**Background**
Electronics repairers, inspectors and engravers need a stereo microscope with zoom that hangs over the work on a boom, with a ring light and a place for a camera. Many of their boards and plates are too large for a microscope with its own stage. The stand must be free on any bench, without clamps or bolts.

**Goals**
- Upright image with depth, 8x or lower to 40x or higher without gaps, staying in focus throughout.
- Field of at least 25 mm at lowest power; 10 µm detail visible at highest.
- At least 80 mm free under the head, light included.
- Eye spacing 56 to 72 mm; ±4 dioptres for each eye.
- A camera of up to 1 kg, used while both eyes look.
- View at least 350 mm beyond the foot's front edge, adjustable in and out by 200 mm, on work from bench level to 150 mm high.
- Head tilts and stays put.
- Focus travel of at least 40 mm, holding without a lock and turning with under 0.8 N m.
- No tipping at any setting, camera fitted, on a 5° slope.
- 100,000 zoom sweeps.
- Dimmable light from all round, colour rendering 90 or better, bringing no heat or stray voltage to the work. Users change the source without tools.

**Constraints**
- 2,000 sets a year; factory cost aim 900 euros.
- Fits 30 mm eyepieces, 23.2 mm camera adapters, M48 x 0.75 auxiliary lenses and 76 mm head holders.
- Foot within 280 x 250 mm; no packed piece over 18 kg.
- 230 V, IEC C14 inlet, IEC 61010-1; touched surfaces below 75 °C.
- Indoor benches, flux fumes, solvent wipes.
- The maker machines, grinds, cuts gears, works sheet metal, paints and assembles optics. Regular suppliers provide castings, forgings, extrusions, mouldings, stampings, springs, plating, glass and electronics.

---

**What the boom has to carry**

I allow 25 N for the head and 10 N for the camera, so 35 N hangs at the view axis. The chosen boom puts that axis up to 589 mm from the pillar. The three hard cases are tipping sideways at full reach, tilting the head, and a focus that sinks.

**Design decisions**

1. **Reach without roll: two rods.** The head can swivel until it stands 153 mm to one side, which makes 35 × 0.153 = 5.4 N m of roll. A single round rod would hold that only by clamp friction. Two 20 mm rods, 63 mm apart, turn it into 5.4/0.063 = 85 N on each. If one rod took all the bending at the cross block, head and camera would put 35 × 565/785 = 25 MPa in it, and the parts between about 14 more, which is little for steel. The upper rod's nose, which carries the knuckle alone, sees more at its 13 mm groove: 35 × 266/216 = 43 MPa, and about 10 from the parts. Even tripled by the groove's notch, that is 160 MPa, against about 305 at which normalised C45 yields. The upper rod is hardened, chromed C45 in ball bushings; the lower runs in lined plain bushes. Travel is 270 mm between the end blocks.

2. **Standing free: weight low down and behind.** A bench clamp is ruled out. An aluminium base of the same shape would weigh 14.9 × 2.7/7.85 = 5.1 kg. Swung sideways, head and camera tip with 35 × (0.589 − 0.107) = 16.9 N m about the feet's edge, and that base resists with only 50 × 0.107 = 5.4 N m. So the base is cast steel, 248 x 224 x 52 mm and 14.9 kg, and the boom's rear block is cast steel of about 3 kg. The drop column is aluminium, because weight there hurts most.

3. **Aiming the head.** A forked knuckle rolls on the upper rod's nose and grips the column's tongue between friction washers. The head's seat is 176 mm from the tilt axis, so I allow 35 × 0.176 = 6.2 N m; column and focus block add about 2.5. A 50 N pull on the 68 mm lever clamps with about 2,100 N, and the washers then hold 2 × 0.3 × 2,100 × 0.012 = 15 N m. A collar under the cross block catches the boom if its clamp slips.

4. **A focus that neither sinks nor drags.** A screw of 1.5 mm pitch would hold by itself, but needs 33 turns for 50 mm. A rack and an 18-tooth pinion of module 0.6 need 1.5. The head pulls on the pinion with 35 × 5.4 mm = 0.19 N m. Two 160 N wave washers hold 2 × 160 × 0.2 × 6.1 mm = 0.39 N m. Turning one knob against the other sets this drag. A brass gib takes up play in the dovetail.

5. **Two views of one spot: two small objectives.** At the objectives the paths, converging at 10.4°, are 2 × 123.7 × sin 5.2° = 22.4 mm apart. One common objective would have to be at least 22.4 + 14 = 36 mm across. Two 16 mm achromats are cheaper glass, and the cost aim decides for them. Each sits in a cell that slides for focus and is centred by three screws.

6. **One cam for four moving lenses.** Separate cams for the two paths would have to be matched. One brass cam has two tracks, each with two starts, so both eyes get the same law. The knob turns 270° and 2:1 gears turn the cam 540°, moving the carriers about 17.6 mm up and 17.4 mm down. A spring in each path keeps the pins on one flank. Its rate is 80,000 × 0.3⁴/(8 × 4.7³ × 24) = 0.033 N/mm, giving 0.5 to 1.7 N and 8 × 1.7 × 4.7/(π × 0.3³) = 750 MPa before the curvature factor.

7. **Eye spacing without refocusing.** Sliding the tubes apart would lengthen the paths. Instead each prism housing swings about its incoming beam, and gears couple the two. Pivots are 38 mm apart and the eye tubes 19 mm off them, which gives 53.7 to 75.4 mm.

8. **Camera and eyes together.** A sliding mirror would blind one eye. A fixed splitter in the left path feeds the upright port, and the left image is dimmer for it.

9. **Light without heat or voltage at the work.** An LED ring puts wiring and a driver beside the board. A fibre guide leaves everything electrical in a separate box. There a standard 150 W, 21 V halogen reflector lamp gives full colour and is sold everywhere; an LED engine would be a special spare. A hot mirror stands before the fibres. In the ring the light leaves through a 0.2 mm slit aimed 18° inward.

10. **Mains away from the hand that changes the lamp.** An earthed tray divides the lamp bay from the wiring. The dimmer works on the 21 V side only. Fuse, thermal cut-out, a thermal fuse in the winding and a fan guard against overheating.

**How 2,000 sets are made**

- Zoom housing, top cover, ring holder and prism housings: die-cast A380, with draft and 0.5 mm of stock on the main machined faces. Their hollow shapes repay the dies.
- Cross block and focus body: 6061 profile, sawn and milled, so each needs one constant section and no casting die. The front block and knuckle are milled.
- Base and rear block: sand-cast steel, with 1° draft and round corners.
- Pillar, shafts, tubes, eyepieces and ring light: turned, with mating diameters cut in one chucking where possible.
- Objective and relay cells, carriers, cam and pivots: brass, blackened against stray light.
- Gears and pinion: hobbed to standard modules. Rack: milled to match.
- Focus and zoom knobs: moulded ABS. Light box: punched and folded sheet, its outer pieces powder coated.
- Paint, chrome and anodising are chosen to stand up to flux and alcohol wipes; the ABS knobs must be kept from acetone.

**Bought parts**

Glass, ball bushings, guide rods, wave washers, screws, hand knobs, fibre bundle, lamp and holder, transformer, fan, switch, inlet and thermal switch.

**Order of assembly**

1. Fit the objectives in their shroud and the shroud to the zoom housing; add cam, carriers, springs, bridge, rods and cross shaft; set the relay cells; fit the prism brackets.
2. Build prism housings on the cover; aim the prism brackets; close the head; fit port and eyepieces; centre the images.
3. Build the slide, enter it in the focus body from below, then fit gib, pinion and knobs.
4. Fit bushings, rods and end blocks to the cross block.
5. Build and wire the light box; test earth and insulation.
6. At the bench: socket, pillar, collar, boom, knuckle, column, focus block, head, ring light, guide.

**Check against the brief**

- Upright image with depth: met, by Porro prisms that erect the image and two paths 10.4° apart.
- Power: estimated 6.8x to 44x with the 10x eyepieces; to be tested, as is focus through the zoom. Real achromats may shift the cells' settings by tenths of a millimetre.
- Field: 20/0.68 = 29 mm, on the same estimate; to be tested.
- Detail: 0.61 × 0.55/0.058 = 5.8 µm at best; to be tested.
- Free height: met under the head, 95 mm below the ring light. The holder and focus block, 97 mm and more behind the view axis, hang lower: with the focus fully up, the column's screw is only 29 mm above the work plane.
- Eye spacing: met, 53.7 to 75.4 mm.
- Dioptres: met, 3 mm × 1,000/25² = ±4.8.
- Camera with both eyes: met with the head upright. Nothing locks the adapter in the 23.2 mm tube, so on a tilted head it relies on its fit. Before release the tube needs a set screw sunk in a thicker neck, which can still slide into the sleeve, and a trial with 1 kg on the tilted head.
- View beyond the foot: met, 429 mm, with 270 mm of adjustment.
- Work height: met, bench level to 191 mm with the focus at mid-travel.
- Tilt hold: to be tested, as is the knuckle's grip on the rod's 16 mm nose, which has to hold the 5.4 N m of roll by friction.
- Focus travel: met, 50 mm. Drag: 0.39 + 0.19 = 0.58 N m upward; to be tested, since friction is assumed.
- Tipping: **missed with the camera**. I estimate 3° with the boom high, fully out and sideways, and 8° without the camera. A downward push of about 16 N on the head tips it there, or 7 N with the camera. The brief still leaves 26 mm of width and 3 kg for the base, so before release it must grow to 276 x 246 mm, which spares 4 mm for casting tolerance, the length added behind and the feet out at its corners, and be tried on the slope with the boom swung all round. Under about 30 kg, 11 mm a side adds 294 × 0.011 = 3.2 N m to today's 7 × 0.482 = 3.4, and 1.9 kg more steel adds 19 × 0.118 = 2.2: 8.8 in all, for nearly 8°.
- Zoom life: to be tested.
- Light: dimmable from all round, with nothing electrical at the head: met. Colour, warming of the work and stray voltage along the guide's steel sheath: to be tested.
- Lamp change without tools: met, by one thumbscrew and a plug-on holder.
- Cost: not shown; parts, dies and labour must be added up against the 900 euros before release. Small objectives, a single cam, profile-cut blocks and prism plates that turn over for either side serve it.
- Interfaces: met, 30 mm, 23.2 mm, M48 x 0.75, 76 mm and C14. Auxiliary lenses wider than 54 mm need the ring light off.
- Foot and packed weight: met, 248 x 224 mm and 14.9 kg; the larger base, about 16.8 kg, must still be weighed in its packing.
- IEC 61010-1: **missed** on stability. Its tilt test asks for 10°, more than even the larger base gives. So a 65 mm stop collar must also go on the lower rod, ahead of the rear block. About 100 N then stays 0.065 m further in, which adds 6.5 N m: 15.3 in all, for about 13°. It leaves 364 mm of view beyond the foot and 205 mm of adjustment. The rest of the standard is to be tested.
- Flux fumes and solvent wipes: to be tested; acetone attacks the ABS knobs. They and their caps must be moulded in PA6, and the switch bought with a PA6 rocker; the glued joints then need a trial.
- Surface temperature: to be tested. The lamp hatch is estimated at 65 to 85 °C, so it may miss. Before release a heat shield must be set off inside it, without choking the vents.

The model doesn't have these changes yet: it still has the 248 x 224 mm base and the ABS knobs, and lacks the camera tube's set screw and thicker neck, the PA6 knobs, caps and switch rocker, the lamp hatch's heat shield, the rod's stop collar and the port window named below.

Also open: eyepiece sockets are 18.5 mm deep, so longer barrels stand proud and may not focus; the buyer has still to say which eyepieces must fit. The camera port's slot is open to dust and flux fumes, so a glass window must close the port base beneath it. In the lowest 18 mm of focus travel the slide has left the upper gib screw, and its play there has to be measured.

design.py (build123d, millimetres) builds the pieces and their assembly, and ends with product, the parts list, where each made piece names the folder of its shop programs. Its other words: bodies: what moves as one, the first standing still; joins: how the copies of a body hold; joints: a tree, each at 0 in the pose drawn; stops: copies that meet at the end of a range; couples: gears, screws, belts and cables; followers: pushed along until they touch; springs: their two ends; cables: drawn only; order: each copy with the way it comes from, and how far; show: about six seconds of the product at work; beside: lies by the product; pushed: stays until it is moved on; yearly: how many are made in a year; spec: the ratings, loads, sizes and flows of such a product. Part 1 of 4:

FILE: design.py
"""Trinocular stereo zoom microscope on a double-arm boom stand, with a halogen fibre ring light."""
from functools import cache
from itertools import accumulate, pairwise
from math import acos, atan, copysign, cos, degrees, pi, radians, tan

from build123d import *


FIT = 0.05  # running clearance, taken off the shaft
GROOVED = 0.03  # how far the ridges of a grooved pin stand proud
STOCK = 0.5  # left on die castings for machining
PITCH = {2: 0.4, 2.5: 0.45, 3: 0.5, 4: 0.7, 5: 0.8, 6: 1, 8: 1.25, 10: 1.5}

# Base and pillar
FOOT_H = 4
BASE_FRONT, BASE_REAR, STEP_REAR, BASE_W, STEP_W, PLATE_H, BASE_H = -160, 88, 37, 224, 146, 20, 52
BASE_FEET = [(x, y) for x in (BASE_FRONT + 14, BASE_REAR - 14) for y in (-98, 98)]
FLANGE_D, FLANGE_H, SOCKET_BOLT_R = 70, 10, 28
PILLAR_D, PILLAR_L, PILLAR_SEAT, BOLT_SEAT = 32, 432, 25, 13
COLLAR_Z, COLLAR_H, BOSS_R = 195, 41, 24

# Boom: sizes from the upper rod's axis, abreast of the pillar
BOOM_Y, ROD_Z, ROD_D, ROD_GAP = -46.5, 338, 20, 63
ROD_GROUND = 19.97  # with 0.01 of hard chrome the rods are 20 g6, as LM20UU ball bushings need
BLOCK_W, BLOCK_TOP, BLOCK_BOTTOM, STEP_Z = 45, 21, -82, -31
CROSS_FRONT, CROSS_STEP, CROSS_REAR, CROSS_FOOT = -24, 26, 76, COLLAR_Z + COLLAR_H - ROD_Z
BUSHING_D, BUSHING_L, BUSH_D, BUSH_L, LOCK_X, CLAMP_Z = 32, 42, 23, 15, 4, -45
BUSHING_SCREWS = (-13, 69)
FRONT_X, FRONT_T = -89, 23
REAR_X, REAR_STEP, REAR_L, ROD_SEAT, REAR_SCREW = 254, 52, 114, 25, 10
NOSE_D, NOSE_L, NOSE_GROOVE = 16, 42, 9
KNUCKLE_L, KNUCKLE_W, KNUCKLE_TOP, KNUCKLE_BOTTOM, FORK_GAP = 139, 36, 19, -21, 18
HEEL_L, HEEL_W, HEEL_BOTTOM, NOTCH_L, NOTCH_Y, NOTCH_TOP = 30, 43, -29, 18, -14, 6
RELIEF_X, RELIEF_D, SLIT_W, SLIT_TOP, TILT_X, TILT_Z, PINCH_X, PINCH_Z, PINCH_THREAD = -77, 30, 2, 13, -119, -2, -10, -17, 11.5
COLUMN_L, TONGUE_L, TONGUE_T = 204, 60, 14
BALL_R, BALL_Z, HANDLE_D, HANDLE_L, HANDLE_SEAT = 9.5, 15.5, 8, 68, 3
PAD_H, CLAMP_L, CLAMP_SHANK, LOCK_L = 3, 35, 22, 14.5

# Focus block: sizes from the column's axis and lower end
BODY_FRONT, BODY_REAR, BODY_W, BODY_H, STROKE = -45, 25, 60, 100, 50
DOVE_FLOOR, SLIDE_BACK, SLIDE_T, SLIDE_W, GIB_T, GIB_X = -37.95, -38, 7.5, 44, 3, -41
GIB_SCREWS, CHANNEL_W, CHANNEL_X = (31, 93), 11, -31
PINION_X, PINION_Z, PINION_M, PINION_TEETH, PINION_D = -27, 58, 0.6, 18, 8
RACK_X, RACK_W, RACK_HALF, RACK_SCREW, RACK_GAPS = PINION_X - PINION_M * PINION_TEETH / 2, 10, 42, 37, 33
STOP_Y, STOP_D, STOP_W, STOP_DEPTH, STOP_SCREW_X = 13, 4, 5, 4, -29.5
STOP_Z = (STROKE + STOP_D) / 2
SLIDE_SCREWS = [(y, z) for y in (-13, 13) for z in (13, 91)]
PINION_BUSH_D, KNOB_Y, KNOB_L, DISH_Z, DISH_R, CAP_EDGE = 13, 31, 37, 31.5, 20, 0.8
KNOB_CEILING, NUT_SEAT, TENSION_THREAD = DISH_Z - 2.2, 22.5, (-64, -51)
PINION_END = KNOB_Y + KNOB_CEILING

# Holder and head: sizes from the holder ring's axis and seat
HOLDER_BORE, RING_R, RING_H, HOLDER_BACK, HOLDER_TOP, RING_SCREW_Z = 76, 43.5, 30, 107.5, 4, -13
PLATE_FRONT, ARM_LOW, ARM_WALL, RECESS_X, RECESS_RAMP, HOLDER_EDGE = 97, -26, 4, 100.5, (-61, -71), 1.5
POCKET_X, POCKET_Z, POCKET_W, POCKET_H = 103.5, -52, 49, 80
HOUSING_R, HOUSING_X, HOUSING_REAR, HOUSING_H, WALL, FLOOR_Z, REGISTER = 45, -7, 43, 50, 3, 6.5, 1.5
SHROUD_BORE, SHROUD_FLOOR, SHROUD_END, NOSE_OD, SHROUD_BOLT_R = 62, -34, -58, 54, 34.5
COVER_SCREWS, LIP_Y, LIP_T = [(34, y) for y in (-36, 36)], 7, 3.8
LIP_NOTCH, LIP_NOTCH_X, LIP_SINK = 1.6, LIP_T / cos(pi / 4) - HOUSING_H, 0.3
COVER_DOWELS, SHROUD_DOWEL, DOWEL_BORE, NOSE_GROOVE_R = [(38.5, y) for y in (-39.5, 39.5)], (-SHROUD_BOLT_R, 0), 2.05, 26
SLOPE_S, SLOPE_WALL, PORT_X, PORT_Z, PORT_THREAD, PORT_PITCH = 75, 5, 24, 99, 27, 1

# Zoom: two converging paths, each with two moving lenses; places along a path are from the object
WORKING_DISTANCE, CONVERGE, OBJECTIVE_D, LENS_D = 100, 5.2, 16, 12
OBJECT_Z, OBJECTIVE_AT, RELAY_AT, SPLITTER_AT = SHROUD_END - WORKING_DISTANCE, 123.7, 180.3, 184.8
CELL_R, CELL_GAP, CENTRING_AT, CENTRING_ANGLES = 9, 0.15, 113, (90, 195, 345)
CARRIER_AT, CARRIER_T = {"lower": 130.5, "upper": 174}, 8
SHAFT_X, SHAFT_Z, SHAFT_D, SHAFT_END, BOSS_Y, ZOOM_TURN, POST_R = -28, 31, 6, 64, 50, 270, 10
ZOOM_M, SHAFT_TEETH, CAM_TEETH, GEAR_TURN, HUB_R, HUB_L = 0.7, 20, 10, 54, 13.3, 9
SHAFT_GEAR_W, SHAFT_GEAR_HUB = 7, 13
GEAR_SCREW_Y = (SHAFT_GEAR_W + SHAFT_GEAR_HUB) / 2  # beside the band of the hub on which the zoom lock bears
SHAFT_FLATS = [(0, -BOSS_Y - 5.5), (GEAR_TURN, GEAR_SCREW_Y), (0, BOSS_Y + 5.5)]
CAM_X = SHAFT_X + ZOOM_M * (SHAFT_TEETH + CAM_TEETH) / 2 / cos(pi / 4)
GUIDES, GUIDE_D, GUIDE_FOOT, GUIDE_L = [(-17, 1.2), (18, 1.2), (CAM_X, 6.8)], 4, 120, 63  # a carrier runs on the first rod, the second keeps it from turning, the third guides its spring
GUIDE_BORE, GUIDE_CLEAR, CARRIER_FACE, PIN_FLOOR = 4.02, 4.3, -2.1, 2.2  # the rods are bought to h6, so the holes take the play
SPRING_D, SPRING_WIRE, SPRING_COILS, SPRING_FREE, SPRING_SEAT, SPRING_BORE = 5, 0.3, 24, 65, 6.5, 5.5
SPRING_L = CARRIER_AT["upper"] - CARRIER_AT["lower"] - CARRIER_T + 2 * SPRING_SEAT
BRIDGE_Z, BRIDGE_T, BRIDGE_Y, BRIDGE_SCREW_X, BRIDGE_DOWEL_X = 21, 4, 34.5, -11, 17
RELAY_D, RELAY_T, RELAY_THREAD, RELAY_PITCH, RELAY_LIP, RELAY_SLOT = 10, 3, 13, 0.5, 0.8, (1.5, 0.8)
SPLITTER, PENTA, PORRO = 11, 12, 16
CHEEK_AT, CHEEK_H, CHEEK_T, CHEEK_L, CHEEK_FOOT, CHEEK_SCREWS = (3.5, 23.02), 22, 2.5, 20, 11, [(x, 7.5) for x in (-5.5, 5.5)]
TWIST = CONVERGE * tan(radians(22.5))  # by which a deflecting prism on a slanting path turns the image
# Each track: outside and root diameter, height at the lowest zoom, and its lead there and at the highest (negative falls)
TRACKS = [(18, 11.5, -27.43, 19.7, 6.3), (22.5, 16, 15.39, -7.9, -16.3)]
TRACK_W, TRACK_STEP, RUN_OUT_LEAD, RUN_OUT_STEPS, TRACK_TOP, JOURNAL_D = 2.8, 30, 15, 3, 17.7, 4

# Prism housings: sizes from the pivot, on the cover's 45 degree face
PIVOT_T, PIVOT_Y, PIVOT_D, EYE_AT, SWING = 36.4, 19, 16, (4.5, 18.5), (-52, 3)
PIVOT_FLAT, FLAT_Z, FLAT_L = 7.5, -11.5, 6
DRUM_AT, DRUM_R, LOBE_AT, LOBE_R, HEEL_R, WAIST_R = (3, 20), 25, (-20.5, 7.5), 17, 14, 14
DOME, DOME_EDGE = [(17, 0), (34.5, -7.5), (50, -19)], 3.5  # radius from the eye tube, and height from its seat
PRISM_PLATE_T, PRISM_RIM, PRISM_WALL, PRISM_REBATE, EYE_SEAT, SPIGOT_D, SPIGOT_H = 8, 0.6, 2.5, 2, 52, 31, 9
EYE_CENTRING = (270, 30, 150)
LUG_R, LUG_ANGLE, COUPLING_M = 16, 66, 1
COUPLING_TEETH = round(2 * PIVOT_Y / COUPLING_M)
MESH = (0, 180 / COUPLING_TEETH)
EYEPIECE_BORE, EYE_TUBE_L, BARREL_L, EYE_LENS_D, FIELD_STOP, FIELD_LENS, TICKS = 30, 28, 20, 24, -13, -19, 16
DIOPTRE_PITCH, DIOPTRE_TRAVEL, DIOPTRE_THREAD, DIOPTRE_NECK, O_RING_Z = 1.5, 3, (-14.3, -8.8), 13.6, -23.2  # 3 mm are 5 dioptres
DIOPTRE_STOP = BARREL_L + DIOPTRE_THREAD[1] + DIOPTRE_TRAVEL + 1
PHOTO_BORE, PORT_BORE, SLEEVE_L, PORT_SLOT, PORT_TRAVEL, PORT_TURN = 23.2, 32, 60, 51, 35, 280

# Ring light and light box
LIGHT_TOP, LIGHT_SCREW_Z, ENTRY_Z, ENTRY_TURN, LIGHT_R = -36, -4.5, -15, 42, 36
LIGHT_SCREWS, SADDLE_SCREWS, SADDLE_R, SADDLE_H, ENTRY_D, CHAMBER_R = (60, 180, 300), (-20, 20), 39.5, 23.5, 12, 34.5
SHEATH_D, SHEATH_CORE, SHEATH_RIB, SHEATH_PITCH, SHEATH_NECK = 13, 11, 8, 5, 42
# The guide hangs from the ring to the bench, lies in a slack loop behind the light box, and rises to the socket
GUIDE_RUN = [(-264, 12, 185), (-217, 42, 149), (-123, 114, 75), (-23, 162, 23), (95, 184, 10), (168, 207, 7), (216, 237, 9), (311, 236, 8),
             (426, 297, 7), (467, 262, 9), (462, 222, 12), (313, 215, 15), (209, 212, 13), (141, 177, 35), (136, 165, 66), (174, 151, 107)]
CASE_L, CASE_W, CASE_H, SHEET, CASE_FOOT_H, CASE_BEND = 290, 90, 158, 1, 9, 3
CHASSIS_HALF, RETURN_L = CASE_W / 2 - SHEET - 0.25, 14  # room for the powder coat
CORNER_SCREWS = [(x, z) for x in (8.5, CASE_L - 8.5) for z in (25, 62)]
CASE_SCREWS = [(x, side, z) for side, z in ((1, CASE_H - 14), (-1, 8)) for x in (38, 252)]
CASE_FEET = [(x, y) for x in (29, 256) for y in (-31, 31)]
HATCH, HATCH_EDGE = [(33, 170), (33, 107), (122, 107), (173, 150), (173, 170)], 35
LAMP_Z, BRACKET_X, BRACKET_T, HATCH_SCREW_X, PLATE_T, HATCH_TAB = 109, 39, 1.5, 164, 3, (52, 25)
LAMP_R, LAMP_L, LAMP_RIM, RIM_X, REST_ANGLE = 25, 44.5, 2, BRACKET_X + BRACKET_T, 48  # an MR16 lamp is focused from its rim
CLIP_T, CLIP_GAP, CLIP_ARM, CUTOUT_AT, BRACKET_HOLE = 0.5, 46.8, 10, (30, 136), (-31, 130)
BRACKET_SCREWS, CLIP_SCREWS = [(21, y) for y in (-15, 15)], [(49, y) for y in (-13, 13)]
FILTER_D, FILTER_T, FERRULE_L = 18, 2, 15.5
GUARD_Z, GUARD_END, GUARD_SCREWS, GUARD_HOLE = 80, 180, [(35, 89), (135, 89), (171, 125)], (120, -28)
PLATE_SCREWS = [(y, LAMP_Z + z) for z in (21, -21) for y in (-19, 19)]
PANEL_Z, SWITCH_Y, DIMMER_Y, POT_SHAFT_D, FAN_Z, FAN_HOLES, INLET_Z = 31, -23, 19, 6, 108, 71.5, 35
BOARD_X, BOARD_L, BOARD_W, BOARD_Z, TRANSFORMER_X = 80, 84, 64, 8, 185
BOARD_SCREWS = [(x, y) for x in (-37, 37) for y in (-27, 27)]
BOARD_PADS, PAD_GAP = {"secondary": (35, 11), "lamp": (35, -11), "pot": (-35, 11)}, 7.8  # each for two leads
EARTH_STUD = (240, 0)
TRANSFORMER_STUDS = [(TRANSFORMER_X + x, y) for x in (-42, 42) for y in (-28, 28)]

X, Y, Z = Vector(1, 0, 0), Vector(0, 1, 0), Vector(0, 0, 1)
UP, DOWN = (Align.CENTER, Align.CENTER, Align.MIN), (Align.CENTER, Align.CENTER, Align.MAX)
CUT, SIDES = Mode.SUBTRACT, (1, -1)  # the user's left, then right

BASE = Pos(0, 0, FOOT_H)
BOOM = Pos(0, BOOM_Y, ROD_Z)
KNUCKLE = BOOM * Pos(FRONT_X - 0.2, 0, 0)
FOCUS = KNUCKLE * Pos(TILT_X, 0, KNUCKLE_TOP - COLUMN_L)
HEAD = FOCUS * Pos(SLIDE_BACK - SLIDE_T - HOLDER_BACK, 0, BODY_H - HOLDER_TOP)
CASE = Pos(272, 154, CASE_FOOT_H) * Rot(0, 0, -4)
SLOPE = Rot(0, -45, 0) * Pos(0, 0, SLOPE_S)
PATH = {side: Pos(0, 0, OBJECT_Z) * Rot(-side * CONVERGE, 0, 0) for side in SIDES}
PORRO_TURN = Y.get_signed_angle(Vector(EYE_AT), Z)
PIVOT = {side: SLOPE * Pos(PIVOT_T, side * PIVOT_Y, 0) for side in SIDES}


# Features

def facing(point, way):
    """A place on a face that looks along way."""
    return Plane(point, z_dir=way).location


def radial(radius, angle, z=0):
    return Rot(0, 0, angle) * Pos(radius, 0, z) * Rot(0, 90, 0)


def polar(radius, angle):
    return Vector(radius, 0).rotate(Axis.Z, angle)


def turned(*outline, mode=Mode.ADD):
    """Revolves an outline of (radius, z) about Z."""
    with BuildSketch(Plane.XZ) as section:
        Polygon(*outline, align=None)
    revolve(section.sketch, Axis.Z, mode=mode)


def drilled(d, depth, lead=0):
    """A hole down from each place; lead starts it above a curved face."""
    with Locations((0, 0, lead)):
        Cylinder(d / 2, depth + lead, align=DOWN, mode=CUT)


def tapped(size, depth, lead=0):
    """A blind tapped hole, drilled three pitches deeper than its thread."""
    drilled(size, depth, lead)
    drilled(round(size - PITCH[size], 2), depth + 3 * PITCH[size])


def countersunk(size, clear, depth, sink=0.1):
    """The seat of an ISO 10642 screw."""
    drilled(clear, depth)
    drilled(2.24 * size, sink, lead=1)
    with Locations((0, 0, -sink)):
        Cone(clear / 2, 1.12 * size, 1.12 * size - clear / 2, align=DOWN, mode=CUT)


def gear_outline(module, teeth, helix=0):
    """Involute teeth of 20 degrees with a little backlash; one stands on +X."""
    pitch, pressure = module * teeth / 2 / cos(radians(helix)), atan(tan(radians(20)) / cos(radians(helix)))
    base, root, tip = pitch * cos(pressure), pitch - 1.25 * module, pitch + module
    roll = lambda r: tan(acos(min(base / r, 1))) - acos(min(base / r, 1))
    half = lambda r: degrees(pi / 2 / teeth - 0.03 / pitch + roll(pitch) - roll(r))
    radii = (root, pitch - module / 4, tip)
    with BuildSketch() as gear:
        with BuildLine():
            for k in range(teeth):
                a = 360 * k / teeth
                for flank in SIDES:
                    ThreePointArc(*[polar(r, a + flank * half(r)) for r in radii])
                RadiusArc(polar(tip, a + half(tip)), polar(tip, a - half(tip)), tip)
                RadiusArc(polar(root, a + 360 / teeth - half(root)), polar(root, a + half(root)), root)
        make_face()
    return gear.face()


def helical_teeth(teeth, width):
    """Right-hand teeth of 45 degrees, about z = 0."""
    twist = degrees(width / (ZOOM_M * teeth / 2 / cos(pi / 4)))
    face = Pos(0, 0, -width / 2) * Rot(0, 0, -twist / 2) * gear_outline(ZOOM_M, teeth, 45)
    return Solid.extrude_linear_with_rotation(face, (0, 0, 0), (0, 0, width), twist)


# Stand

def base_casting(stock=0):
    with BuildPart() as casting:
        with BuildSketch() as plate:
            with Locations(((BASE_FRONT + BASE_REAR) / 2, 0)):
                Rectangle(BASE_REAR - BASE_FRONT, BASE_W)
            with Locations((BASE_REAR + 66, 0)):
                Circle(95, mode=CUT)
            fillet(plate.vertices(), 14)
        extrude(amount=PLATE_H, taper=1)
        fillet(casting.edges().group_by(Axis.Z)[-1], 1.5)
        with BuildSketch():
            with Locations(((BASE_FRONT + STEP_REAR) / 2, 0)):
                RectangleRounded(STEP_REAR - BASE_FRONT, STEP_W, 14)
        extrude(amount=BASE_H, taper=1)
        fillet(casting.edges().group_by(Axis.Z)[-1], 1.5)
        if stock:
            extrude(plate.sketch, amount=-stock, taper=-1)
    return casting.part


def make_base():
    with BuildPart() as base:
        add(base_casting())
        with Locations((0, 0, BASE_H)):
            drilled(FLANGE_D + 0.4, FLANGE_H)
            drilled(PILLAR_D + 1, BASE_H - PILLAR_SEAT)
            drilled(11, BASE_H)
        with Locations((0, 0, BASE_H - FLANGE_H)), PolarLocations(SOCKET_BOLT_R, 3):
            tapped(5, 13)
        Cylinder(9, BOLT_SEAT, align=UP, mode=CUT)  # for the pillar's bolt
    return base.part


def make_pillar_socket():
    bore, rim = PILLAR_D / 2, FLANGE_D / 2
    with BuildPart() as socket:
        turned((bore, 0), (rim - 0.5, 0), (rim, 0.5), (rim, FLANGE_H - 0.5), (rim - 0.5, FLANGE_H), (21, FLANGE_H), (21, 49), (19, 58), (bore + 0.5, 58), (bore, 57.5))
        with Locations((0, 0, FLANGE_H)), PolarLocations(SOCKET_BOLT_R, 3):
            drilled(5.5, FLANGE_H)
            drilled(10, 6)
    return socket.part


def make_pillar():
    r = (PILLAR_D - FIT) / 2
    with BuildPart() as pillar:
        turned((0, 0), (r - 1, 0), (r, 1), (r, PILLAR_L - 15), (r - 2, PILLAR_L), (0, PILLAR_L))
        with Locations(facing((0, 0, 0), -Z)):
            tapped(10, 21)
    return pillar.part


def make_safety_collar():
    bore, neck = PILLAR_D / 2, 21
    with BuildPart() as collar:
        turned((bore + 0.5, 0), (neck, 0), (neck, 7), (BOSS_R - 0.5, 7), (BOSS_R, 7.5), (BOSS_R, 32), (BOSS_R - 0.5, 32.5), (neck, 32.5), (neck, COLLAR_H), (bore + 0.5, COLLAR_H), (bore, COLLAR_H - 0.5), (bore, 0.5))
        for size, angle in ((8, 0), (4, 180)):
            with Locations(radial(BOSS_R, angle, 20)):
                drilled(size, 10)
    return collar.part


def cross_block_section():
    with BuildSketch() as section:
        with BuildLine():
            half = BLOCK_W / 2
            Polyline((CROSS_FRONT, -BOOM_Y), (CROSS_FRONT, -half), (CROSS_REAR, -half), (CROSS_REAR, half), (BOSS_R, half), (BOSS_R, -BOOM_Y))
            RadiusArc((CROSS_FRONT, -BOOM_Y), (BOSS_R, -BOOM_Y), BOSS_R)
        make_face()
        fillet(section.vertices().filter_by_position(Axis.Y, -half, half), 3)
    return section.face()

def make_cross_block():
    with BuildPart() as block:
        extrude(Pos(0, 0, BLOCK_TOP) * cross_block_section(), amount=BLOCK_TOP - BLOCK_BOTTOM, dir=-Z)
        fillet(block.edges().group_by(Axis.Z)[-1], 2)
        with Locations((0, -BOOM_Y, BLOCK_BOTTOM)):
            Cylinder(BOSS_R - 0.5, BLOCK_BOTTOM - CROSS_FOOT, align=DOWN)
        with Locations((CROSS_STEP, 0, STEP_Z)):
            Box(60, 60, 60, align=(Align.MIN, Align.CENTER, Align.MAX), mode=CUT)
        with Locations((0, -BOOM_Y, BLOCK_TOP)):
            drilled(PILLAR_D, BLOCK_TOP - CROSS_FOOT)
        for d, z in ((BUSHING_D, 0), (BUSH_D, -ROD_GAP)):
            with Locations(facing((CROSS_REAR, 0, z), X)):
                drilled(d, CROSS_REAR - CROSS_FRONT)
        with Locations([facing((x, -BLOCK_W / 2, 0), -Y) for x in BUSHING_SCREWS]):
            drilled(4, 9)
        with Locations(facing((LOCK_X, -BLOCK_W / 2, -ROD_GAP), -Y), facing((0, BOSS_R - BOOM_Y, CLAMP_Z), Y)):
            drilled(8, 14)
    return block.part


def make_upper_rod():
    r, nose, end = ROD_GROUND / 2, (NOSE_D - FIT) / 2, REAR_X + REAR_STEP + ROD_SEAT - FRONT_X
    with BuildPart() as rod:  # the nose, with the groove that retains the knuckle
        turned((0, -NOSE_L), (nose - 1, -NOSE_L), (nose, 1 - NOSE_L), (nose, -NOSE_GROOVE - 2.8), (6.5, -NOSE_GROOVE - 2.8), (6.5, 2.4 - NOSE_GROOVE), (nose, 2.4 - NOSE_GROOVE),
               (nose, 0), (r - 0.5, 0), (r, 0.5), (r, end - 1), (r - 1, end), (0, end))
    return rod.part


def make_lower_rod():
    r, end = ROD_GROUND / 2, REAR_X + ROD_SEAT - FRONT_X
    with BuildPart() as rod:
        with BuildSketch(Plane.XZ):
            with BuildLine():
                Polyline((r, 0), (r, end - 1), (r - 1, end), (0, end), (0, -2.5))
                TangentArc((0, -2.5), (r, 0), tangent=(1, 0))
            make_face()
        revolve(axis=Axis.Z)
    return rod.part


def make_front_block():
    with BuildPart() as block:
        with BuildSketch(Plane.YZ):
            with Locations((0, (BLOCK_TOP + BLOCK_BOTTOM) / 2)):
                RectangleRounded(BLOCK_W, BLOCK_TOP - BLOCK_BOTTOM, 2)
        extrude(amount=FRONT_T)
        fillet(block.edges().group_by(Axis.X)[0] + block.edges().group_by(Axis.X)[-1], 1)
        for z in (0, -ROD_GAP):
            with Locations(facing((FRONT_T, 0, z), X)):
                drilled(ROD_D, FRONT_T)
            with Locations(facing((FRONT_T / 2, -BLOCK_W / 2, z), -Y)):
                drilled(8, 15)
    return block.part


def rear_block_casting():
    with BuildPart() as casting:
        with BuildSketch(Plane.XZ) as side:
            Polygon((-2, BLOCK_BOTTOM), (REAR_L, BLOCK_BOTTOM), (REAR_L, BLOCK_TOP), (REAR_STEP, BLOCK_TOP), (REAR_STEP, STEP_Z - 2), (-2, STEP_Z - 2), align=None)
            fillet(side.vertices(), 3.5)
        extrude(amount=BLOCK_W / 2, taper=1, both=True)
        fillet(casting.edges().group_by(Axis.Y)[0] + casting.edges().group_by(Axis.Y)[-1], 2)
        with BuildSketch() as plan:  # the rounded back
            with BuildLine():
                Polyline((REAR_L - 12, 25), (-5, 25), (-5, -25), (REAR_L - 12, -25))
                ThreePointArc((REAR_L - 12, -25), (REAR_L - 1, 0), (REAR_L - 12, 25))
            make_face()
        extrude(amount=100, both=True, mode=Mode.INTERSECT)
    return casting.part


def make_rear_block():
    """Steel, so that it balances the head."""
    with BuildPart() as block:
        add(rear_block_casting())
        split(bisect_by=Plane.YZ)
        for x, z in ((REAR_STEP, 0), (0, -ROD_GAP)):
            with Locations(facing((x, 0, z), -X)):
                drilled(ROD_D, ROD_SEAT + 1)
            with Locations(facing((x + REAR_SCREW, -BLOCK_W / 2, z), -Y)):
                drilled(8, 15)
    return block.part


def knuckle_side():
    with BuildSketch() as side:
        Polygon((0, KNUCKLE_TOP), (-KNUCKLE_L, KNUCKLE_TOP), (-KNUCKLE_L, KNUCKLE_BOTTOM), (-HEEL_L, KNUCKLE_BOTTOM), (-HEEL_L, HEEL_BOTTOM), (0, HEEL_BOTTOM), align=None)
        heel = side.vertices().sort_by_distance((-HEEL_L, KNUCKLE_BOTTOM))[0]
        fillet(heel, 6.5)
        fillet(side.vertices().group_by(Axis.X)[0] + side.vertices().group_by(Axis.X)[-1], 1.5)
    return side.face()


def make_knuckle():
    with BuildPart() as knuckle:
        extrude(Plane.XZ * knuckle_side(), amount=HEEL_W / 2, both=True)
        for side in SIDES:
            with Locations((-HEEL_L - 75, side * (KNUCKLE_W / 2 + 5), 0)):
                Box(150, 10, 80, mode=CUT)
        with BuildSketch(Plane.XZ.offset(-NOTCH_Y)):
            with Locations((-NOTCH_L, NOTCH_TOP)):
                RectangleRounded(50, 50, 3.5, align=(Align.MIN, Align.MAX))
        extrude(amount=10, mode=CUT)
        with Locations((RELIEF_X, 0, 0)):
            Cylinder(RELIEF_D / 2, 80, mode=CUT)
            Box(80, FORK_GAP, 80, align=(Align.MAX, Align.CENTER, Align.CENTER), mode=CUT)
        with Locations((RELIEF_X, 0, SLIT_TOP)):  # the slit runs past the bore, so that a lever closes it on the rod
            Box(80, SLIT_W, 50, align=(Align.MIN, Align.CENTER, Align.MAX), mode=CUT)
        with Locations(facing((0, 0, 0), X)):
            drilled(NOSE_D, -RELIEF_X)
        for x, z, clear in ((TILT_X, TILT_Z, HEEL_W / 2), (PINCH_X, PINCH_Z, HEEL_W - PINCH_THREAD)):
            with Locations(facing((x, -HEEL_W / 2, z), -Y)):
                drilled(8, HEEL_W)
                drilled(8.5, clear)
        with Locations(facing((-NOSE_GROOVE, NOTCH_Y, 0), -Y)):
            drilled(5, 10)
    return knuckle.part


def make_drop_column():
    """Aluminium, to keep weight off the end of the boom."""
    r = (PILLAR_D - FIT) / 2
    with BuildPart() as column:
        turned((0, 0), (r - 1, 0), (r, 1), (r, COLUMN_L - 0.5), (r - 0.5, COLUMN_L), (0, COLUMN_L))
        for side in SIDES:
            with Locations((0, side * (TONGUE_T / 2 + 10), COLUMN_L - TONGUE_L)):
                Box(40, 20, 70, align=UP, mode=CUT)
        with Locations(facing((0, -TONGUE_T / 2, COLUMN_L - KNUCKLE_TOP + TILT_Z), -Y)):
            drilled(8.1, TONGUE_T)
        with Locations(facing((0, 0, 0), -Z)):
            tapped(6, 13)
    return column.part


def make_lever_screw(length):
    """A ball-headed M8 screw; z = 0 is its shoulder."""
    with BuildPart() as screw:
        turned((0, -length), (3.2, -length), (4, 0.8 - length), (4, 0), (7, 0), (7, BALL_Z), (0, BALL_Z))
        with Locations((0, 0, BALL_Z)):
            Sphere(BALL_R, rotation=(0, 0, 180))
        with Locations(radial(BALL_R, 0, BALL_Z)):
            drilled(HANDLE_D, BALL_R + HANDLE_SEAT + 1)
            with Locations((0, 0, -BALL_R - HANDLE_SEAT - 1)):
                Cone(0, HANDLE_D / 2, 0.3 * HANDLE_D, align=DOWN, mode=CUT)
    return screw.part


def make_lever_handle():
    """z = 0 is the middle of the ball, in which its end is pressed."""
    stub = (HANDLE_D + 0.04) / 2
    with BuildPart() as handle:
        with BuildSketch(Plane.XZ):
            with BuildLine():
                Polyline((0, HANDLE_L + 4), (0, -HANDLE_SEAT), (stub - 0.4, -HANDLE_SEAT), (stub, 1 - HANDLE_SEAT), (stub, BALL_R), (6.5, HANDLE_L))
                TangentArc((0, HANDLE_L + 4), (6.5, HANDLE_L), tangent=(1, 0))
            make_face()
        revolve(axis=Axis.Z)
    return handle.part


def make_clamp_pad():
    with BuildPart() as pad:
        Cylinder(3.25, PAD_H, align=UP)
    return pad.part


# Focus block

def dovetail(x):
    """Half the width of the 60 degree slide at x."""
    return SLIDE_W / 2 - (SLIDE_BACK - x) * tan(radians(30))


def focus_body_section():
    half = BODY_W / 2
    with BuildSketch() as section:
        Polygon((BODY_FRONT, -half), (-14, -half), (BODY_REAR, 4 - half), (BODY_REAR, half - 4), (-14, half), (BODY_FRONT, half), align=None)
        fillet(section.vertices().group_by(Axis.X)[-1], 3)
    return section.face()


def make_focus_body():
    with BuildPart() as body:
        extrude(focus_body_section(), amount=BODY_H, dir=Z)
        with BuildSketch():  # the dovetail, wider on the gib's side, and the rack's channel
            Polygon(*[(x, -dovetail(x) - GIB_T - 0.3) for x in (BODY_FRONT, DOVE_FLOOR)], *[(x, dovetail(x) + FIT) for x in (DOVE_FLOOR, BODY_FRONT)], align=None)
            with Locations((CHANNEL_X, 0)):
                Rectangle(10, CHANNEL_W, align=(Align.MAX, Align.CENTER))
            Circle(PILLAR_D / 2)
        extrude(amount=BODY_H, dir=Z, mode=CUT)
        with BuildSketch(Plane.YZ.offset(DOVE_FLOOR)):  # the slide's pin enters it from below, and stops at its end and on the washer that shuts it
            with Locations((STOP_Y, 0)):
                SlotOverall(2 * (STROKE + STOP_D), STOP_W, rotation=90)
        extrude(amount=STOP_DEPTH, mode=CUT)
        with Locations(facing((STOP_SCREW_X, STOP_Y, 0), -Z)):
            tapped(5, 10.5)
        with Locations(facing((PINION_X, -BODY_W / 2, PINION_Z), -Y)):
            drilled(PINION_BUSH_D, BODY_W)
        with Locations([facing((GIB_X, -BODY_W / 2, z), -Y) for z in GIB_SCREWS]):
            drilled(4, 10)
        with Locations(radial(BODY_REAR, 0, PINION_Z - 4)):
            drilled(8, 12)
    return body.part


def make_dovetail_slide():
    front = SLIDE_BACK - SLIDE_T
    with BuildPart() as slide:
        with BuildSketch():
            Polygon(*[(x, -dovetail(x)) for x in (front, SLIDE_BACK)], *[(x, dovetail(x)) for x in (SLIDE_BACK, front)], align=None)
        extrude(amount=BODY_H, dir=Z)
        with Locations([facing((SLIDE_BACK, y, z), X) for y, z in SLIDE_SCREWS]):
            countersunk(5, 5.5, SLIDE_T)
        with Locations([facing((SLIDE_BACK, 0, PINION_Z + end * RACK_SCREW), X) for end in SIDES]):
            drilled(3, SLIDE_T)
        with Locations(facing((SLIDE_BACK, STOP_Y, STOP_Z), X)):
            drilled(STOP_D, SLIDE_T)
    return slide.part


def gib_section():
    edges = (BODY_FRONT + 0.3, SLIDE_BACK)
    return [(x, -dovetail(x) - GIB_T) for x in edges] + [(x, -dovetail(x)) for x in edges[::-1]]


def make_gib():
    with BuildPart() as gib:
        with BuildSketch():
            Polygon(*gib_section(), align=None)
        extrude(amount=BODY_H, dir=Z)
        with Locations([facing((GIB_X, -dovetail(GIB_X) - GIB_T + 1.2, z), Y) for z in GIB_SCREWS]):  # seats for the screws' tips
            drilled(4.2, 5)
    return gib.part


def make_rack():
    tip, root, pitch = RACK_X + PINION_M, RACK_X - 1.25 * PINION_M, pi * PINION_M
    gap = lambda x: pitch / 4 + 0.03 + (x - RACK_X) * tan(radians(20))
    with BuildPart() as rack:
        with Locations((SLIDE_BACK, 0, 0)):
            Box(tip - SLIDE_BACK, RACK_W, 2 * RACK_HALF, align=(Align.MIN, Align.CENTER, Align.CENTER))
        with BuildSketch(Plane.XZ):
            with GridLocations(1, pitch, 1, RACK_GAPS):
                Polygon((root, -gap(root)), (tip, -gap(tip)), (tip, gap(tip)), (root, gap(root)), align=None)
        extrude(amount=RACK_W, both=True, mode=CUT)
        with Locations([facing((tip, 0, end * RACK_SCREW), X) for end in SIDES]):
            countersunk(3, 3.4, 7)
    return rack.part


def make_pinion_shaft():
    r, near = (PINION_D - FIT) / 2, TENSION_THREAD[0]
    with BuildPart() as shaft:
        turned((0, near), (r - 0.8, near), (r, near + 0.8), (r, PINION_END - 0.5), (r - 0.5, PINION_END), (0, PINION_END))
        extrude(gear_outline(PINION_M, PINION_TEETH), amount=6, both=True)
        with Locations((8, 0, KNOB_Y + 17)):  # the far knob's flat
            Box(10, 10, 30, mode=CUT)
        with Locations((0, 0, PINION_END)):
            tapped(4, 9)
    return shaft.part


def make_pinion_bush():
    bore, seat = PINION_D / 2, (PINION_BUSH_D + 0.04) / 2
    with BuildPart() as bush:
        turned((bore, -23.5), (seat - 0.4, -23.5), (seat, -22.5), (seat, 0), (9, 0), (9, 1.5), (bore, 1.5))
    return bush.part


@cache
def focus_grip():
    with BuildPart() as grip:
        turned((25.6, 0), (27.8, 0), (27.6, 8), (25.6, 8.5), (23, KNOB_L - 1), (22, KNOB_L), (DISH_R + 0.08, KNOB_L), (DISH_R, DISH_Z), (0, DISH_Z), (0, KNOB_CEILING), (21.4, KNOB_CEILING), (23.5, 7), (25.4, 6))
        with BuildPart(mode=Mode.PRIVATE) as rib:
            for z, top, width in ((7.5, 27.5, 5.6), (32, 24.8, 4.6)):
                with BuildSketch(Plane.XY.offset(z)):
                    with Locations((top, 0)):
                        RectangleRounded(2.6, width, 0.8, align=(Align.MAX, Align.CENTER))
            loft()
        with PolarLocations(0, 16):
            add(rib.part)
        turned((0, 2.7), (6.7, 2.7), (7, KNOB_CEILING), (0, KNOB_CEILING))
    return grip.part


def make_focus_knob():
    """The far knob, screwed fast to the shaft."""
    with BuildPart() as knob:
        add(focus_grip())
        with BuildSketch(Plane.XY.offset(KNOB_CEILING)):  # a D for the shaft's flat
            Circle(PINION_D / 2 + 0.03)
            with Locations((8.05, 0)):
                Rectangle(10, 10, mode=CUT)
        extrude(amount=-KNOB_CEILING, taper=-0.6, mode=CUT)
        Hole(2.25)
    return knob.part


def make_tension_knob():
    """The near knob holds a lock nut. Turned against the far knob, it runs along the shaft's thread and squeezes both wave washers."""
    with BuildPart() as knob:
        add(focus_grip())
        turned((0, NUT_SEAT - 2.5), (9.5, NUT_SEAT - 2.5), (9.7, KNOB_CEILING), (0, KNOB_CEILING))
        Cone(PINION_D / 2 + 0.3, PINION_D / 2 + 0.05, NUT_SEAT, align=UP, mode=CUT)
        with BuildSketch(Plane.XY.offset(NUT_SEAT)):  # an ISO 7040 M8 nut is bonded in
            RegularPolygon(6.53, 6, major_radius=False)
        extrude(amount=DISH_Z - NUT_SEAT, taper=-0.5, mode=CUT)
    return knob.part


def make_knob_cap():
    r, top = DISH_R - 0.1, KNOB_L - DISH_Z - 0.3
    with BuildPart() as cap:
        turned((0, top), (r - CAP_EDGE, top), (r + 0.06, top - CAP_EDGE), (r, 0.5), (r - 0.3, 0), (r - 1.7, 0), (r - 1.8, top - 1.8), (0, top - 1.8))
        split(bisect_by=Plane((r - 0.6, 0, 0), z_dir=(1, 0, -0.01)), keep=Keep.BOTTOM)  # a flat for the gate
    return cap.part


def holder_plan(inset=0):
    """The ring, and the two arms that run to the slide's plate."""
    r, half, back, tangent = RING_R - inset, BODY_W / 2 - 0.7 - inset, HOLDER_BACK + 1.7, 82
    with BuildSketch() as plan:
        with BuildLine():
            Polyline(polar(r, -tangent), (back, -half), (back, half), polar(r, tangent))
            ThreePointArc(polar(r, tangent), (-r, 0), polar(r, -tangent))
        make_face()
    return plan.face()


HOLDER_TOP_LINE = [(-50, STOCK), (46, STOCK), (100, HOLDER_TOP), (115, HOLDER_TOP)]


def holder_window():
    """The room between the arms. It runs down the plate as a recess, and ends in a ramp."""
    with BuildPart() as window:
        with BuildSketch(Plane.XY.offset(HOLDER_TOP)) as plan:
            add(holder_plan(ARM_WALL))
            Circle(RING_R - 2, mode=CUT)
            split(bisect_by=Plane.YZ.offset(RECESS_X), keep=Keep.BOTTOM)
            fillet(plan.vertices(), 2)
        extrude(amount=-80, taper=1)
        high, low = RECESS_RAMP
        split(bisect_by=Plane((PLATE_FRONT, 0, low), z_dir=(low - high, 0, RECESS_X - 1 - PLATE_FRONT)))
    return window.part


def holder_side():
    bottom, heel = HOLDER_TOP - BODY_H, (PLATE_FRONT - 1, ARM_LOW)
    with BuildPart() as profile:
        with BuildSketch(Plane.XZ) as side:
            Polygon((-50, -RING_H), (10, -RING_H), heel, (PLATE_FRONT + 0.5, bottom), (115, bottom), *HOLDER_TOP_LINE[::-1], align=None)
            fillet(side.vertices().sort_by_distance(heel)[0], 15)
        extrude(amount=50, both=True)
    return profile.part


def holder_casting():
    with BuildPart() as casting:
        extrude(Pos(0, 0, HOLDER_TOP) * holder_plan(), amount=BODY_H, dir=-Z, taper=0.7)
        add(holder_side(), mode=Mode.INTERSECT)
        rim = [edge for edge in casting.edges() if edge.center().X < HOLDER_BACK and (abs(edge.center().Y) > 20 or edge.center().Z < -RING_H + 1)]
        fillet(rim + casting.edges().group_by(Axis.Z)[-1].sort_by(Axis.X)[-1:], HOLDER_EDGE)
        add(holder_window(), mode=CUT)
        with BuildSketch(Plane.YZ.offset(POCKET_X)) as pocket:  # the plate's back is cored out, and so are the lower screws' bosses
            with Locations((0, POCKET_Z)):
                Rectangle(POCKET_W, POCKET_H)
            with Locations([(y, HOLDER_TOP - BODY_H) for y, _ in SLIDE_SCREWS[::2]]):
                SlotCenterToCenter(2 * SLIDE_SCREWS[0][1], 9, rotation=90, mode=CUT)
            fillet(pocket.vertices().group_by(Axis.Y)[0] + pocket.vertices().group_by(Axis.Y)[-1], 2)
        extrude(amount=7, taper=-2, mode=CUT)
        fillet(casting.faces().sort_by_distance((POCKET_X, 0, POCKET_Z))[0].edges(), 1)
        with Locations([facing((PLATE_FRONT + 2, y, HOLDER_TOP - BODY_H + z), X) for y, z in SLIDE_SCREWS[::2]]):
            Cone(1.6, 1.9, 11, align=UP, mode=CUT)
        turned((0, 1), (HOLDER_BORE / 2 - 0.3, 1), (HOLDER_BORE / 2 - 1, -RING_H - 1), (0, -RING_H - 1), mode=CUT)
        for angle in (168, 275):  # seams
            with Locations(Rot(0, 0, angle) * Pos(RING_R + 0.3, 0, 0) * Rot(0, 0.7, 0) * Rot(0, 0, 45)):
                Box(1.1, 1.1, 80, mode=CUT)
    return casting.part


def make_ring_holder():
    bottom = HOLDER_TOP - BODY_H
    with BuildPart() as holder:
        add(holder_casting())
        Cylinder(RING_R + 2, 5, align=UP, mode=CUT)
        Cylinder(HOLDER_BORE / 2, 80, mode=CUT)
        split(bisect_by=Plane.YZ.offset(HOLDER_BACK), keep=Keep.BOTTOM)
        with Locations([facing((HOLDER_BACK, y, bottom + z), X) for y, z in SLIDE_SCREWS]):
            drilled(5, 12)
        for size, angle in ((5, 270), (4, 180)):
            with Locations(radial(RING_R, angle, RING_SCREW_Z)):
                drilled(size, 8)
    return holder.part


# Head

def housing_plan(grow=0):
    r = HOUSING_R + grow
    with BuildSketch() as plan:
        with BuildLine():
            Polyline((HOUSING_X, -r), (HOUSING_REAR + grow, -r), (HOUSING_REAR + grow, r), (HOUSING_X, r))
            ThreePointArc((HOUSING_X, r), (HOUSING_X - r, 0), (HOUSING_X, -r))
        make_face()
        fillet(plan.vertices().group_by(Axis.X)[-1], 10 + grow)
    return Pos(0, 0, HOUSING_H) * plan.face()


def housing_room():
    """The inside of the zoom housing, less its ribs and bosses."""
    with BuildPart() as room:
        extrude(housing_plan(-WALL), amount=HOUSING_H - FLOOR_Z, dir=-Z, taper=1)
        fillet(room.edges().group_by(Axis.Z)[0], 1.5)
        with BuildSketch(Plane.XY.offset(HOUSING_H)):
            with Locations([(x + 1, y + y / abs(y)) for x, y in COVER_SCREWS]):
                Circle(7)
            with Locations([(-45, side * LIP_Y) for side in SIDES]):
                SlotOverall(12, 4.4)
        extrude(amount=-HOUSING_H, taper=-1, mode=CUT)
        with BuildSketch(Plane.XY.offset(BRIDGE_Z + STOCK)):
            for x, width in ((BRIDGE_SCREW_X, 6), (BRIDGE_DOWEL_X, 5)):
                with Locations([(x, side * (BRIDGE_Y + 4)) for side in SIDES]):
                    SlotOverall(width + 8, width, rotation=90)
        extrude(amount=-BRIDGE_Z, taper=-1.5, mode=CUT)
    return room.part


def housing_casting():
    with BuildPart(mode=Mode.PRIVATE) as boss:  # for a zoom knob; the ends of its pocket stop the knob's pin
        with Locations((0, 0, BOSS_Y + STOCK)):
            Cone(18, 16, BOSS_Y - 15, align=DOWN)
        with BuildSketch(Plane.XY.offset(BOSS_Y + STOCK)):
            with BuildLine(mode=Mode.PRIVATE) as sweep_line:
                CenterArc((0, 0), POST_R, 189.5 - ZOOM_TURN / 2, ZOOM_TURN - 19)
            SlotArc(sweep_line.edge(), 6.5)
            with Locations((POST_R, 0)):
                Circle(3)
        extrude(amount=-BOSS_Y, taper=2, mode=CUT)
    with BuildPart() as casting:
        extrude(housing_plan(), amount=HOUSING_H - 3.5, dir=-Z, taper=1)
        fillet(casting.edges().group_by(Axis.Z)[0], 1.5)
        turned((0, -STOCK), (42, -STOCK), (42.2, 4), (0, 4))
        with Locations([Pos(SHAFT_X, 0, SHAFT_Z) * Rot(-90 * side, 0, 0) for side in SIDES]):
            add(boss.part)
            with Locations((0, 0, BOSS_Y + STOCK)):
                Cone(2.2, 2.7, 12, align=DOWN, mode=CUT)
        add(housing_room(), mode=CUT)
        with Locations(Pos(HOUSING_X - HOUSING_R - 0.2, 0, HOUSING_H) * Rot(0, -1, 0) * Rot(0, 0, 45)):  # the seam down the front
            Box(1.1, 1.1, 110, mode=CUT)
        turned((0, -1), (SHROUD_BORE / 2 - 0.8, -1), (SHROUD_BORE / 2 - 0.4, FLOOR_Z + 1), (0, FLOOR_Z + 1), mode=CUT)
        turned((0, -1), (HOLDER_BORE / 2 - 0.3, -1), (HOLDER_BORE / 2 - 0.5, REGISTER - STOCK), (0, REGISTER - STOCK), mode=CUT)
        with Locations(COVER_SCREWS):
            Cone(4.7, 3.8, HOUSING_H - 5, align=UP, mode=CUT)
    return casting.part


def bridge_seats():
    """What a cutter sweeps, as it faces the ribs under the bridge."""
    with BuildSketch(Plane.XY.offset(BRIDGE_Z)) as seats:
        with Locations([((BRIDGE_SCREW_X + BRIDGE_DOWEL_X) / 2, side * (BRIDGE_Y + 0.5)) for side in SIDES]):
            SlotCenterToCenter(BRIDGE_DOWEL_X - BRIDGE_SCREW_X + 8, 10)
    return seats.sketch

def make_zoom_housing():
    with BuildPart() as housing:
        add(housing_casting())
        Box(200, 2 * BOSS_Y, HOUSING_H + 1, align=UP, mode=Mode.INTERSECT)
        Cylinder(HOLDER_BORE / 2, REGISTER, align=UP, mode=CUT)
        Cylinder(SHROUD_BORE / 2, FLOOR_Z + 1, align=UP, mode=CUT)
        with Locations((0, 0, FLOOR_Z)), PolarLocations(SHROUD_BOLT_R, 3):
            drilled(3.4, FLOOR_Z)
        with Locations([(x, y, HOUSING_H) for x, y in COVER_SCREWS]):
            drilled(4.5, 6)
        extrude(bridge_seats(), amount=1, mode=CUT)
        with Locations([(BRIDGE_SCREW_X, side * BRIDGE_Y, BRIDGE_Z) for side in SIDES]):
            tapped(3, 8)
        with Locations([(BRIDGE_DOWEL_X, side * BRIDGE_Y, BRIDGE_Z) for side in SIDES] + [(x, y, HOUSING_H) for x, y in COVER_DOWELS]):
            drilled(DOWEL_BORE, 4)
        with Locations((*SHROUD_DOWEL, FLOOR_Z)):
            drilled(DOWEL_BORE, FLOOR_Z)
        with Locations(facing((SHAFT_X, -BOSS_Y, SHAFT_Z), -Y)):
            drilled(SHAFT_D, 2 * BOSS_Y)
        with Locations(facing((HOUSING_X - HOUSING_R, LIP_Y, SHAFT_Z), -X)):  # zoom lock
            drilled(3, 15)
        with Locations(Pos(LIP_NOTCH_X, 0, HOUSING_H) * Rot(0, 45, 0)):  # a vee across the lip screws' ribs, square to which they are drilled
            Box(LIP_NOTCH / cos(pi / 4), 3 * LIP_Y, LIP_NOTCH / cos(pi / 4), mode=CUT)
        with Locations([SLOPE * Pos(LIP_T, side * LIP_Y, -7) for side in SIDES]):
            tapped(2, 6.2, lead=1)
    return housing.part


def cover_shape(wall=0):
    """The cover's outside or, with its wall, the room inside."""
    slope, top = (SLOPE_S + (-SLOPE_WALL if wall else STOCK)) / cos(pi / 4), PORT_Z - (5 if wall else 0)
    ridge = 95 - 1.1 * wall
    with BuildPart() as shape:
        extrude(housing_plan(1.5 - wall), amount=PORT_Z - HOUSING_H, dir=Z, taper=1.5)
        with BuildSketch(Plane.XZ):
            Polygon((-60, 40), (50, 40), (50, ridge - 29), (-11, ridge), (-60, ridge), align=None)
        extrude(amount=50, both=True, mode=Mode.INTERSECT)
        roof = shape.faces().filter_by(GeomType.PLANE).sort_by_distance((15, 0, 90))[0]
        fillet([edge for edge in roof.edges() if edge.center().X > -10.5], 3.5 - wall)
        with BuildSketch(Plane.XY.offset(HOUSING_H)):
            with Locations((HOUSING_REAR + 1.2 - wall, 0)):
                RectangleRounded(70 - 2 * wall, 54 - 2 * wall, 10 - wall, align=(Align.MAX, Align.CENTER))
        extrude(amount=top - HOUSING_H, taper=1.5)
        fillet(shape.edges().group_by(Axis.Z)[-1], 1)
        split(bisect_by=Plane((0, 0, slope), z_dir=(-1, 0, 1)), keep=Keep.BOTTOM)
    return shape.part


def cover_casting():
    with BuildPart(mode=Mode.PRIVATE) as room:
        add(cover_shape(2.5))
        with BuildSketch(Plane.XY.offset(HOUSING_H)):
            with Locations(COVER_SCREWS):
                Circle(3.8)
            with Locations(COVER_DOWELS):
                Circle(2.6)
        extrude(amount=30, taper=-1.5, mode=CUT)
    with BuildPart() as casting:
        add(cover_shape())
        add(room.part, mode=CUT)
        with Locations((PORT_X, 0, PORT_Z - 6)):
            Cone(12.7, 12.4, 7, align=UP, mode=CUT)
    return casting.part


def make_top_cover():
    with BuildPart() as cover:
        add(cover_casting())
        split(bisect_by=Plane(SLOPE), keep=Keep.BOTTOM)
        with Locations([facing((x, y, HOUSING_H), -Z) for x, y in COVER_DOWELS]):
            drilled(2, 5)
        with Locations((PORT_X, 0, PORT_Z)):
            drilled(PORT_THREAD, 5)
        with Locations([facing((x, y, HOUSING_H), -Z) for x, y in COVER_SCREWS]):
            tapped(4, 9)
        for side in SIDES:
            with Locations(PIVOT[side]):
                drilled(PIVOT_D, SLOPE_WALL)
                with Locations(polar(LUG_R, side * LUG_ANGLE)):
                    drilled(3, SLOPE_WALL)
            with Locations(SLOPE * Pos(LIP_T, side * LIP_Y, 0)):
                countersunk(2, 2.4, 9, LIP_SINK)
    return cover.part


def guide_places(w):
    return [PATH[side] * Pos(x, side * y, w) for side in SIDES for x, y in GUIDES]


def centring_places(radius):
    """Three screws hold each objective's cell. They make the two images agree at the highest zoom, as the eye tubes' screws do at the lowest."""
    return [PATH[side] * radial(radius, side * angle, CENTRING_AT) for side in SIDES for angle in CENTRING_ANGLES]


def make_objective_shroud():
    spigot, bore, nose, relief, groove = (HOLDER_BORE - FIT) / 2, SHROUD_BORE / 2, NOSE_OD / 2, (48 - 0.75) / 2, LIGHT_TOP + LIGHT_SCREW_Z
    with BuildPart() as shroud:  # M48 x 0.75 in the nose takes auxiliary lenses; the groove keeps the ring light on
        turned((0, SHROUD_END + 8), (relief, SHROUD_END + 8), (relief, SHROUD_END + 6), (24, SHROUD_END + 6), (24, SHROUD_END), (nose - 0.5, SHROUD_END), (nose, SHROUD_END + 0.5),
               (nose, groove - 2), (NOSE_GROOVE_R, groove - 2), (NOSE_GROOVE_R, groove + 2), (nose, groove + 2),
               (nose, LIGHT_TOP), (32.5, LIGHT_TOP), (34.5, -RING_H), (spigot - 0.5, -RING_H), (spigot, 0.5 - RING_H), (spigot, REGISTER - 0.3), (spigot - 0.3, REGISTER),
               (bore, REGISTER), (bore, SHROUD_FLOOR + 2), (bore - 2, SHROUD_FLOOR), (0, SHROUD_FLOOR))
        with Locations((0, 0, REGISTER)), PolarLocations(SHROUD_BOLT_R, 3):
            tapped(3, 7)
        with Locations((*SHROUD_DOWEL, REGISTER)):
            drilled(2, 5)
        with Locations((CAM_X, 0, SHROUD_FLOOR)):
            drilled(JOURNAL_D, 7)
        with Locations([PATH[side] * Pos(0, 0, OBJECTIVE_AT + 5) for side in SIDES]):
            drilled(2 * CELL_R, 22)
        with Locations(centring_places(CELL_R + 4)):
            drilled(2.5, 5)
            Cylinder(1.6, nose, align=UP, mode=CUT)
        with Locations(guide_places(GUIDE_FOOT + 8)):
            drilled(GUIDE_BORE, 8.5)
    return shroud.part


def make_objective_cell():  # it is slid until the zoom holds its focus, and centred by its three screws
    r, outside, foot, seat = OBJECTIVE_D / 2, CELL_R - CELL_GAP, CENTRING_AT - 2.5 - OBJECTIVE_AT, -3.4
    with BuildPart() as cell:
        turned((r - 1, foot), (outside, foot), (outside, 1), (r, 1), (r, seat), (r - 1, seat))
    return cell.part


def carrier_outline():
    with BuildSketch() as outline:
        Polygon((-21, CARRIER_FACE), (22, CARRIER_FACE), (22, 4.5), (-18, 12), align=None)
        fillet(outline.vertices().sort_by(Axis.Y)[-1], 4.5)
        fillet(outline.vertices().sort_by(Axis.X)[:1] + outline.vertices().group_by(Axis.X)[-1], 3)
        Circle(LENS_D / 2 + 1.2)
        fillet(outline.vertices().filter_by_position(Axis.X, -8, 8).group_by(Axis.Y)[0], 3.2)
    return outline.face()


def make_lens_carrier(seat=1):  # turned over for the right path; the spring's seat is in its top (1) or its underside (-1)
    main, second, spring = GUIDES
    with BuildPart() as carrier:
        with BuildSketch():
            add(carrier_outline())
            with Locations(second):
                SlotOverall(GUIDE_D + 1, GUIDE_BORE, mode=CUT)
        extrude(amount=CARRIER_T / 2, both=True)
        with Locations((0, 0, CARRIER_T / 2)):
            drilled(LENS_D, CARRIER_T / 2 + 2)
            drilled(10.5, CARRIER_T)
            for d, place in ((GUIDE_BORE, main), (GUIDE_CLEAR, spring)):
                with Locations(place):
                    drilled(d, CARRIER_T)
        with Locations(facing((*spring, seat * CARRIER_T / 2), seat * Z)):
            drilled(SPRING_BORE, SPRING_SEAT)
        with Locations(facing((CAM_X, CARRIER_FACE, 0), -Y)):
            drilled(2, PIN_FLOOR - CARRIER_FACE)
    return carrier.part


def make_mating_carrier():
    """Each path has one carrier of either kind, with their spring seats facing."""
    return make_lens_carrier(-1)


def make_carrier_spring():
    """Pushes the two carriers of a path apart, each against one flank of its track, however the head is tilted."""
    return make_tube(SPRING_D - 2 * SPRING_WIRE, SPRING_D, SPRING_L)


def cam_blank():
    journal, (small, *_), (large, *_) = (JOURNAL_D - FIT) / 2, *TRACKS
    with BuildPart() as blank:
        turned((0, -40), (journal - 0.3, -40), (journal, -39.7), (journal, SHROUD_FLOOR), (3, SHROUD_FLOOR), (3, -31), (small / 2, -31), (small / 2, -8.8), (3, -8.8), (3, -4.5),
               (large / 2, -4.5), (large / 2, TRACK_TOP), (4, TRACK_TOP), (4, BRIDGE_Z - 0.6), (journal, BRIDGE_Z - 0.6), (journal, 40.7), (journal - 0.3, 41), (0, 41))
    return blank.part
